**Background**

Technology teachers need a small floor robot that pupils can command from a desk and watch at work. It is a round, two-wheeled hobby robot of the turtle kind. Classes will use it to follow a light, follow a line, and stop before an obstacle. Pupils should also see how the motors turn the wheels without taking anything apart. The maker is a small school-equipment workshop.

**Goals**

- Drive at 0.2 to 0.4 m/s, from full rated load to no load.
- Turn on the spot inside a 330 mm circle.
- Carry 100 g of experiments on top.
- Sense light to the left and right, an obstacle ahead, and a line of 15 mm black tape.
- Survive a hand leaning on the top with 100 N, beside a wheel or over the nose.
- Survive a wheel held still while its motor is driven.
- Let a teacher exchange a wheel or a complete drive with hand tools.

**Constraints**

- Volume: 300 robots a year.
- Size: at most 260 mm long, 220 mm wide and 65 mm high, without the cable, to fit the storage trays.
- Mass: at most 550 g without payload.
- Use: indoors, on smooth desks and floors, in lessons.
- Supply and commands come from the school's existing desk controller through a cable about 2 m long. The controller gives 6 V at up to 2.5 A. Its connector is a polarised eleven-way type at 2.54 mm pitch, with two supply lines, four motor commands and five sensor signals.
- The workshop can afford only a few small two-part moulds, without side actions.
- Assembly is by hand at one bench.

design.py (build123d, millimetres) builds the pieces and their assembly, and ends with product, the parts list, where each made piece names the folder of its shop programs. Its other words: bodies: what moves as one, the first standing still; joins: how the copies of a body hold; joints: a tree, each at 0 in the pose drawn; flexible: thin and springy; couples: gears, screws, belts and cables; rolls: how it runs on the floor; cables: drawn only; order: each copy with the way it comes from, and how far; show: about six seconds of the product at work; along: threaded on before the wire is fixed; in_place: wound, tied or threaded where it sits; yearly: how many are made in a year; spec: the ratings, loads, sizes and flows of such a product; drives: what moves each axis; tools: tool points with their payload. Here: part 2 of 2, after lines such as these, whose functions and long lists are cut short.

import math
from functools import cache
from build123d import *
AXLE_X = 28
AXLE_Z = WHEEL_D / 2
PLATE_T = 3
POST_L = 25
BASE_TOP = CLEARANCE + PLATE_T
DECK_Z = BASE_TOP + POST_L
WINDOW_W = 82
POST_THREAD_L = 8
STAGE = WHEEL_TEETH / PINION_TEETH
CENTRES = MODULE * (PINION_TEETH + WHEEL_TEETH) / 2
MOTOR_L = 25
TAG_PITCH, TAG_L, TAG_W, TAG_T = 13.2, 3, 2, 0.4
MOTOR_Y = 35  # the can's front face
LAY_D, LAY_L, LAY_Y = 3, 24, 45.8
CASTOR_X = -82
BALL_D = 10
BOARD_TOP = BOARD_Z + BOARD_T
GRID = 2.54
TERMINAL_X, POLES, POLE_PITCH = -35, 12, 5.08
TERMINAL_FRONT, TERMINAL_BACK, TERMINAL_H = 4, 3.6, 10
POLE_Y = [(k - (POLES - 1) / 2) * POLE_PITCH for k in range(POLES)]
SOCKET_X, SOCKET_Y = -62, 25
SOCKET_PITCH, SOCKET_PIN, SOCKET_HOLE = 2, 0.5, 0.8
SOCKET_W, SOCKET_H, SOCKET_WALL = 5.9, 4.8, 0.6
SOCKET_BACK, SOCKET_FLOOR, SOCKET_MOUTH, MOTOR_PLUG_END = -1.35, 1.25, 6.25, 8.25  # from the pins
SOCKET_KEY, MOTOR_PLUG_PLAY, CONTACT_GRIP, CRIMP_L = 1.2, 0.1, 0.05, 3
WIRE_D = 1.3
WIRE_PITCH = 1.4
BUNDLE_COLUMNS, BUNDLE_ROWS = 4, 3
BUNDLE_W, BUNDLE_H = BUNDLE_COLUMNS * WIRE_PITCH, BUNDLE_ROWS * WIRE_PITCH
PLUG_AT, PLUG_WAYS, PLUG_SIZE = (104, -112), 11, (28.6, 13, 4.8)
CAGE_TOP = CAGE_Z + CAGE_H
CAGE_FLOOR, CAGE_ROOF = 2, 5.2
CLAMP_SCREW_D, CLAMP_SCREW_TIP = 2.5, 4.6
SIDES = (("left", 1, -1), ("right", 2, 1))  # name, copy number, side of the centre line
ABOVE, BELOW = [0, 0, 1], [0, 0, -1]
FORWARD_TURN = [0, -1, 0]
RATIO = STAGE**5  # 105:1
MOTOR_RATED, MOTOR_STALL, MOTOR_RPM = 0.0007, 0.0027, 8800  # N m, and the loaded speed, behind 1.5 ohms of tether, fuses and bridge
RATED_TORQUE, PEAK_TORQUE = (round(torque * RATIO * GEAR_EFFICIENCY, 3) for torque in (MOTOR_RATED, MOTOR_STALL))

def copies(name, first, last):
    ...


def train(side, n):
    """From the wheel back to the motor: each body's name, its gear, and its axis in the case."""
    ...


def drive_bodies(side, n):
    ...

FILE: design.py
def drive_joins(n):
    # The hub's set screw and cap screws also get threadlocker, which has no join of its own
    return [
        [f"Motor pinion-{n}", f"Motor shaft-{n}", "press"],  # on the shaft's knurl
        [f"Output gear-{n}", f"Output shaft-{n}", "press"],  # likewise
        [f"Tyre-{n}", f"Hub-{n}", "press"],
        [f"Capacitor-{n}", f"Motor-{n}", "solder"],
        [f"Motor pad-{n}", f"Case tray-{n}", "glue"],  # self-adhesive
        *[[insert, f"Case tray-{n}", "press"] for insert in copies("Insert", 3 * n - 2, 3 * n)],  # pressed in hot
        [f"Motor socket-{n}", "Board-1", "solder"],
        [f"Motor plug-{n}", f"Motor socket-{n}", "press"],
    ]


def put(way, travel, *names):
    return {"put": list(names), "from": way, "travel": travel}


def drive_groups(side, n, y):
    outer, inner = [0, y, 0], [0, -y, 0]
    return [
        {"group": f"{side} axle", "steps": [
            {"put": [f"Output shaft-{n}"]},
            put(inner, 35, f"Output gear-{n}"),  # against a stop of the press
            put(inner, 25, f"Double gear-{2 * n}"),
            put(inner, 20, f"First gear-{n}"),
            put(inner, 10, f"Bush-{n}"),
            put(outer, 40, f"Bush-{n + 2}"),
        ]},
        {"group": f"{side} lay gears", "steps": [
            {"put": [f"Lay shaft-{n}"]},
            put(outer, 25, f"Double gear-{2 * n - 1}"),
            put(outer, 20, f"Fourth gear-{n}"),
        ]},
        {"group": f"{side} motor", "steps": [
            {"put": [f"Motor-{n}", f"Motor cap-{n}", f"Motor shaft-{n}"]},
            put(outer, 10, f"Motor pinion-{n}"),
            put(inner, 10, f"Capacitor-{n}"),  # soldered with the two leads, while the motor is still on the bench
        ]},
        {"group": f"{side} drive", "steps": [
            {"put": [f"Case tray-{n}"]},
            put(BELOW, 10, *copies("Insert", 3 * n - 2, 3 * n)),
            put(ABOVE, 20, f"Motor pad-{n}"),
            put(ABOVE, 25, f"@{side} axle"),  # greased, as are the lay gears
            put(ABOVE, 25, f"@{side} lay gears"),  # they roll into mesh on the way down
            put(ABOVE, 25, f"@{side} motor"),
            put(ABOVE, 20, f"Case lid-{n}"),
            put(BELOW, 25, *copies("Case screw", 4 * n - 3, 4 * n)),
        ]},
        {"group": f"{side} tyre and hub", "steps": [
            {"put": [f"Hub-{n}"]},
            put(outer, 25, f"Tyre-{n}"),
            put(outer, 10, f"Hub cap-{n}"),
            put(outer, 12, *copies("Cap screw", 3 * n - 2, 3 * n)),
        ]},
    ]


def wire(colour, first_way, points, last_way):
    """A stranded wire of AWG 24 that runs smoothly through the points."""
    spots = [Vector(*p) for p in points]
    ways = [Vector(*first_way), *[(b - a).normalized() + (c - b).normalized() for a, b, c in zip(spots, spots[1:], spots[2:])], Vector(*last_way)]
    return {"d": WIRE_D, "finish": f"{colour} plastic", "through": [["frame", list(p), list(w.normalized())] for p, w in zip(spots, ways)]}


def motor_lead(colour, y, way, route):
    """From a way of the plug on one side of the board to a tag of the motor on side y."""
    start = [(SOCKET_X + way * SOCKET_PITCH / 2, -y * (SOCKET_Y + out), BOARD_TOP + SOCKET_H / 2) for out in (MOTOR_PLUG_END - CRIMP_L, MOTOR_PLUG_END)]
    end = (AXLE_X + y * CENTRES + way * TAG_PITCH / 2, y * (MOTOR_Y - MOTOR_L - TAG_L), AXLE_Z)
    return wire(colour, [0, -y, 0], [*start, *route, end], [0, y, 0])


# The middle of the tether behind the tie: a point, the heading in degrees, and how far the cores spread
TETHER_RUN = [((57, 0.5, 16.5), 0, 2), ((76, 1, 18.5), -8, 1.8), ((96, -6.5, 21), -38, 1.1), ((110, -29, 19.5), -75, 1.1), ((111.5, -52, 14), -95, 1.1), ((106, -85, 4.5), -97, 1.3)]


def tether_core(colour, pole, column, row, route):
    """From a pole of the terminal strip, under the tie and out at the tail to its way in the plug."""
    side, rise = (column - (BUNDLE_COLUMNS - 1) / 2) * WIRE_PITCH, (row - (BUNDLE_ROWS - 1) / 2) * WIRE_PITCH
    clamp_z = BOARD_TOP + CLAMP_SCREW_TIP - WIRE_D / 2
    points = [(x, POLE_Y[pole - 1], clamp_z) for x in (TERMINAL_X, TERMINAL_X + TERMINAL_FRONT + 1)] + route
    points += [(AXLE_X + x, side, BASE_TOP + BUNDLE_H / 2 + rise) for x in (-8, 0, 8)]
    for (x, y, z), heading, spread in TETHER_RUN:
        a = math.radians(heading)
        points.append((x - spread * side * math.sin(a), y + spread * side * math.cos(a), z + rise))
    way_x = PLUG_AT[0] + (BUNDLE_ROWS * column + row - (PLUG_WAYS - 1) / 2) * GRID
    points += [(way_x, PLUG_AT[1] + y, PLUG_SIZE[2] / 2) for y in (3, -4)]
    return wire(colour, [1, 0, 0], points, [0, -1, 0])


def clamp_threads(male, low):
    """The M2.5 of each pole of the terminal strip."""
    return [{"male": male, "d": CLAMP_SCREW_D, "pitch": 0.45, "from": [x, 0, CAGE_TOP], "to": [x, 0, low]} for x in POLE_Y]


MOTOR_NAME = "brushed DC motor FA-130 with nylon end cap and knurled shaft, 6 V, 12500 rpm, 1 A stalled"
TERMINAL_NAME = "pcb screw terminal strip, 12 poles at 5.08 mm, 3 mm pins, 10 A"
RED, BLACK, BROWN, GREEN = "#c4182c", "#151515", "#5a3420", "#2e8b3e"

product = {
    "name": "Two-wheeled school robot",
    "yearly": 300,
    "pieces": {
        "Base": {"folder": "base", "material": "acrylic", "finish": "#4fc455 plastic"},
        "Deck": {"folder": "deck", "material": "acrylic", "finish": "clear"},
        "Case tray": {"folder": "case_tray", "material": "copolyester", "finish": "clear"},
        "Case lid": {"folder": "case_lid", "material": "copolyester", "finish": "clear"},
        "Motor pinion": {"folder": "motor_pinion", "material": "acetal (POM)", "finish": "white plastic"},
        "First gear": {"folder": "first_gear", "material": "acetal (POM)", "finish": "white plastic"},
        "Double gear": {"folder": "double_gear", "material": "acetal (POM)", "finish": "white plastic"},
        "Fourth gear": {"folder": "first_gear", "material": "acetal (POM)", "finish": "white plastic"},
        "Output gear": {"folder": "output_gear", "material": "acetal (POM)", "finish": "white plastic"},
        "Output shaft": {"folder": "output_shaft", "material": "stainless steel 420", "finish": "stainless steel"},
        "Hub": {"folder": "hub", "material": "aluminium 6061-T6", "finish": "#8f6548 anodised aluminium"},
        "Hub cap": {"folder": "hub_cap", "material": "aluminium 6061-T6", "finish": "#8f6548 anodised aluminium"},
        "Castor cup": {"folder": "castor_cup", "material": "acetal (POM)", "finish": "white plastic"},
        "Castor seat": {"folder": "castor_seat", "material": "acetal (POM)", "finish": "white plastic"},
        "Sensor guard": {"folder": "sensor_guard", "material": "PETG", "finish": "black plastic"},
        "Board": {"folder": "board", "material": "FR4", "finish": "#1f5a3c plastic"},
        "Tyre": {"bought": "model-aircraft tyre 56 x 20, hollow, ribbed, for an 18 mm rim", "material": "rubber NR", "finish": "black rubber", "grams": 18},
        "Motor": {"bought": MOTOR_NAME, "material": "steel", "finish": "zinc steel", "grams": 15},
        "Motor cap": {"bought": MOTOR_NAME, "material": "pa66", "finish": "black plastic", "grams": 1.6},
        "Motor shaft": {"bought": MOTOR_NAME, "material": "steel", "finish": "steel", "grams": 0.27},
        "Capacitor": {"bought": "ceramic disc capacitor 100 nF 50 V", "material": "ceramic, tinned copper leads", "finish": "#d2691e plastic", "grams": 0.3},
        "Bush": {"bought": "flanged sintered bush 3 x 6 x 4, flange 9 x 1.5", "material": "sintered bronze SINT-A50, oil-soaked", "finish": "bronze, brass-coloured", "grams": 0.91},
        "Lay shaft": {"bought": "ISO2338 3x24"},
        "Motor pad": {"bought": "self-adhesive sponge rubber pad 12 x 8 x 3, oil-resistant", "material": "foam rubber NBR", "finish": "grey foam", "grams": 0.03},
        "Post": {
            "bought": "hexagon standoff M3 x 25, female-female, 5 across flats, nickel-plated brass", "material": "brass", "finish": "nickel", "grams": 3.7,
            "threads": [{"male": False, "d": 3, "pitch": 0.5, "from": [0, 0, z], "to": [0, 0, abs(z - POST_THREAD_L)]} for z in (0, POST_L)],
        },
        # Post and drive screws are bought with a locking patch, as liquid threadlocker crazes acrylic; their names leave it out
        "Post screw": {"bought": "ISO7045 M3x8"},
        "Drive screw": {"bought": "ISO7045 M3x8"},
        "Board screw": {"bought": "ISO7045 M2x12"},
        "Guard screw": {"bought": "ISO7045 M2x14"},
        "Castor screw": {"bought": "ISO7045 M2x10"},
        "Case screw": {"bought": "TAPPING 2.2x16"},
        "Cap screw": {"bought": "ISO10642 M2x6", "finish": "#9a7850 zinc steel"},
        "Set screw": {"bought": "ISO4026 M3x4"},
        "Lock nut": {"bought": "ISO10511 M2"},
        "Insert": {"bought": "INSERT M3x4"},
        "Spacer": {"bought": "round spacer M2 x 3, bore 2.2, outside 4, nylon", "material": "pa66", "finish": "black plastic", "grams": 0.03},
        "Castor ball": {"bought": "BALL 10"},
        "Terminal strip": {"bought": TERMINAL_NAME, "material": "pa66", "finish": "#3a3034 plastic", "grams": 3.12},
        "Terminal clamps": {"bought": TERMINAL_NAME, "material": "brass, tinned", "finish": "tin", "grams": 5.04, "threads": clamp_threads(False, CAGE_ROOF)},
        "Terminal screws": {"bought": TERMINAL_NAME, "material": "zinc steel", "finish": "zinc steel", "grams": 2.4, "threads": clamp_threads(True, CLAMP_SCREW_TIP)},
        "Motor socket": {"bought": "pcb socket JST S2B-PH-K, 2 ways, side entry, keyed, 2 A", "material": "pa66, tinned brass pins", "finish": "white plastic", "grams": 0.15},
        "Motor plug": {"bought": "crimp plug JST PHR-2, 2 ways, keyed, 2 A", "material": "pa66, tinned bronze contacts", "finish": "white plastic", "grams": 0.1},
        "Light sensor": {"bought": "photoresistor (LDR) 7 mm, 10 k at 10 lux", "material": "ceramic, tinned copper leads", "finish": "#c8501e plastic", "grams": 0.3},
        "Infrared emitter": {"bought": "infrared LED 5 mm, 940 nm, 100 mA", "material": "epoxy, tinned copper leads", "finish": "#16162e plastic", "grams": 0.3},
        "Infrared receiver": {"bought": "side-looking phototransistor with daylight filter, 940 nm", "material": "epoxy, tinned copper leads", "finish": "black plastic", "grams": 0.15},
        "Line sensor": {"bought": "reflective optical sensor CNY70", "material": "PC, tinned copper leads", "finish": "black plastic", "grams": 0.7},
        "Cable tie": {"bought": "cable tie 2.5 x 100, nylon, 80 N", "material": "pa66", "finish": "natural white nylon", "grams": 0.3, "flexible": True},
        "Tether plug": {"bought": "polarised crimp plug, 11 ways, 2.54 mm pitch, 3 A", "material": "pa66, tinned brass contacts", "finish": "white plastic", "grams": 2.2},
    },
    "bodies": {"frame": ["Base-1"], **drive_bodies("left", 1), **drive_bodies("right", 2), "castor ball": ["Castor ball-1"]},
    "joins": [
        *drive_joins(1),
        *drive_joins(2),
        *[[part, "Board-1", "solder"] for part in ("Terminal clamps-1", "Infrared emitter-1", "Infrared receiver-1", *copies("Light sensor", 1, 2), *copies("Line sensor", 1, 2))],
        ["Cable tie-1", "Base-1", "tie"],  # it is shut by its ratchet, not knotted
    ],
    "joints": [
        *[
            {"name": name, "type": "hinge", "on": "frame", "moves": name, "at": [AXLE_X + y * x, y * LAY_Y, AXLE_Z], "axis": FORWARD_TURN}
            for side, n, y in SIDES for name, _, x in train(side, n)
        ],
        # The ball turns every way in its cup; only its rolling straight ahead is listed
        {"name": "castor ball", "type": "hinge", "on": "frame", "moves": "castor ball", "at": [CASTOR_X, 0, BALL_D / 2], "axis": FORWARD_TURN},
    ],
    "couples": [
        {"follows": fast[0], "drive": slow[0], "ratio": -STAGE, "between": [fast[1], slow[1]]}
        for side, n, _ in SIDES for slow, fast in zip(train(side, n), train(side, n)[1:])
    ],
    "drives": [
        {
            "joint": f"{side} wheel", "by": [f"Motor-{n}", f"Motor shaft-{n}"], "speed": round(MOTOR_RPM * 6 / RATIO),
            "rated": RATED_TORQUE, "peak": PEAK_TORQUE,
        }
        for side, n, _ in SIDES
    ],
    "rolls": {"along": [-1, 0, 0], "wheels": [["left wheel", "Tyre-1"], ["right wheel", "Tyre-2"], ["castor ball", "Castor ball-1"]]},
    "tools": [{"on": "Deck-1", "at": [-60, 0, DECK_Z + PLATE_T], "payload_kg": 0.1}],
    # The tether is about 2 m long and its plug sits in the desk controller; it is drawn short, with the plug on the floor
    # Supply: 6 V, 2.5 A from the desk controller, on the red (pole 3) and black (pole 4) cores, through the resettable fuse F1.
    # Stop: the slide switch SW1 turns off Q3 in the positive lead, which cuts both rails; the wheels then coast. At the desk, the plug does the same.
    # Motor rail: 6 V to the dual H-bridge U4 (DRV8833, 1.5 A a channel, with its own dead time), which limits each motor to 0.83 A.
    # A motor takes 0.27 A at its rated load; stalled it takes 0.8 A, which trips its own resettable fuse (F2 left, F3 right).
    # Sensor rail: 3.3 V, 0.06 A, from the motor rail through the diode D3 and the regulator U5; it also feeds the spare pole 12.
    # Left motor: bridge B, by the red and black leads from the socket J2; commands on the white (5) and blue (6) cores.
    # Right motor: bridge A, by the red and black leads from the socket J3; commands on a green (1) and the orange (2) core.
    # With both its commands low, or the tether unplugged, a motor coasts. There are no brakes, encoders or fans.
    # Light sensors: 0.3 V in the dark, 1.7 V in a lit room, 2.7 V under a torch, on the brown cores (10, 11).
    # Obstacle and line sensors: squared up by U1 and sent on the cores of poles 7, 8 and 9.
    # The four green cores bear numbered sleeves and lie under the others
    # The motor leads are twisted pairs; they are drawn side by side
    "cables": [
        motor_lead(RED, -1, 1, [(-58, 38, 21.3), (-47, 40.5, 22), (-31.5, 41, 21.5), (-15, 41, 22), (-2.5, 35.5, 24.5), (4, 19.5, 31), (8, 8.5, 32), (15, 4.5, 31.5), (21.5, 0.5, 29)]),
        motor_lead(BLACK, -1, -1, [(-59.5, 39.5, 21), (-47.5, 42, 21), (-31.5, 42.5, 20.5), (-15, 41, 20.4), (-3, 34.5, 23), (3, 18.5, 29.5), (5, 6, 30), (8.5, -1, 28.5)]),
        motor_lead(RED, 1, 1, [(-59.5, -38.5, 22.5), (-55, -45, 25), (-47.5, -51, 28), (-30, -58, 31), (-19.5, -55, 32), (-13.5, -47, 33), (-11.5, -34.5, 34), (-10, -20.5, 35), (-4.5, -7.5, 35), (5, 3.5, 35), (14, 6.5, 35), (23, 3.5, 33.5), (31, -3, 30.5), (40, -4, 28), (45.5, 1, 28)]),
        motor_lead(BLACK, 1, -1, [(-61.5, -39, 22), (-56.5, -46.5, 24), (-47.5, -53, 26.5), (-30, -57, 29.5), (-19.5, -54, 30.5), (-13, -46, 31.5), (-11, -34, 32.5), (-9.5, -20, 33.5), (-3.5, -8.5, 33.5), (6, -1.5, 33), (16, 0, 33), (25, -1.5, 31), (31.5, 1.5, 28.5)]),
        tether_core(GREEN, 1, 0, 0, [(-17, -20, 21.5), (-2, -7.5, 16), (10, -3, 14.8)]),
        tether_core("#e88a1a", 2, 0, 1, [(-17, -14, 21.5), (-2.5, -4.5, 18), (10, -2.4, 16.3)]),
        tether_core(RED, 3, 0, 2, [(-15, -8.5, 21.5), (-2.5, -2.5, 19.5), (10, -2, 17.8)]),
        tether_core(BLACK, 4, 2, 2, [(-20, -7.5, 23.5), (-1, 4.5, 21), (10, 2, 18)]),
        tether_core("#f0e6e0", 5, 1, 2, [(-16, -3.5, 21.3), (0, 1.5, 19), (10, -0.2, 17.7)]),
        tether_core("#1c3c96", 6, 1, 1, [(-14, 0, 20), (2, 0, 17), (10, -0.7, 16.2)]),
        tether_core(GREEN, 7, 1, 0, [(-17, 2.5, 20), (-7, 2, 15.5), (2, 0.3, 14.8), (10, -0.7, 14.7)]),
        tether_core(GREEN, 8, 2, 0, [(-17, 6, 20), (-7, 4, 15.5), (2, 2, 14.8), (10, 0.9, 14.7)]),
        tether_core(GREEN, 9, 3, 0, [(-17, 9.5, 20), (-7, 6, 15.5), (2, 3.7, 14.8), (10, 2.4, 14.7)]),
        tether_core(BROWN, 10, 2, 1, [(-14, 18.5, 21.5), (-4, 13.5, 18.5), (4, 5.5, 16.5), (12, 1.3, 16.1)]),
        tether_core(BROWN, 11, 3, 1, [(-18, 22.5, 21.5), (-9, 27.5, 21.5), (-0.5, 21.5, 20), (6.5, 10, 17), (12.5, 3.6, 16.2)]),
    ],
    "order": [
        {"group": "board", "steps": [
            {"put": ["Board-1"]},
            put(ABOVE, 15, "Terminal strip-1", "Terminal clamps-1", "Terminal screws-1"),
            put(ABOVE, 10, "Infrared emitter-1", "Infrared receiver-1", *copies("Light sensor", 1, 2), *copies("Motor socket", 1, 2)),
            put(BELOW, 10, *copies("Line sensor", 1, 2)),
        ]},
        *drive_groups(*SIDES[0]),
        *drive_groups(*SIDES[1]),
        {"put": ["Base-1"]},
        put(ABOVE, 15, *copies("Castor screw", 1, 2)),
        put(BELOW, 10, "Castor seat-1"),
        put(BELOW, 10, "Castor ball-1"),
        put(BELOW, 15, "Castor cup-1"),
        put(BELOW, 10, *copies("Lock nut", 5, 6)),
        put(ABOVE, 30, "@left drive"),
        put(ABOVE, 30, "@right drive"),
        put(BELOW, 12, *copies("Drive screw", 1, 6)),
        *[step for side, n, y in SIDES for step in (put([0, y, 0], 35, f"@{side} tyre and hub"), put([y, 0, 0], 10, f"Set screw-{n}"))],
        put(ABOVE, 10, *copies("Spacer", 1, 4)),
        put(ABOVE, 30, "@board"),
        put(ABOVE, 20, *copies("Guard screw", 1, 2), *copies("Board screw", 1, 2)),
        put(BELOW, 15, "Sensor guard-1"),
        put(BELOW, 10, *copies("Lock nut", 1, 4)),
        *[put([0, y, 0], 10, f"Motor plug-{n}") for _, n, y in SIDES],
        put([0, -1, 0], 15, "Tether plug-1"),
        {"put": ["Cable tie-1"], "in_place": "tied"},
        put(ABOVE, 30, *copies("Post", 1, 9)),
        put(BELOW, 12, *copies("Post screw", 1, 9)),
        put(ABOVE, 30, "Deck-1"),
        put(ABOVE, 12, *copies("Post screw", 10, 18)),
    ],
    "show": [
        {"light": True, "seconds": 0.5},
        {"move": {"roll": 300}, "seconds": 2},
        {"move": {"roll": -120}, "seconds": 2.5},
        {"move": {"roll": 0}, "seconds": 1},
    ],
    "spec": {
        "grams": 470, "volts": 6,
        "loads": [  # brief misuse: a hand that leans on the deck, and a wheel that is held against its motor
            *[{"on": "Deck-1", "newtons": 100, "way": BELOW, "at": [x, y, DECK_Z + PLATE_T]} for x, y in ((AXLE_X, -WINDOW_W / 2), (-60, 0))],
            *[{"joint": f"{side} wheel", "newton_metres": PEAK_TORQUE} for side, _, _ in SIDES],
        ],
    },
}
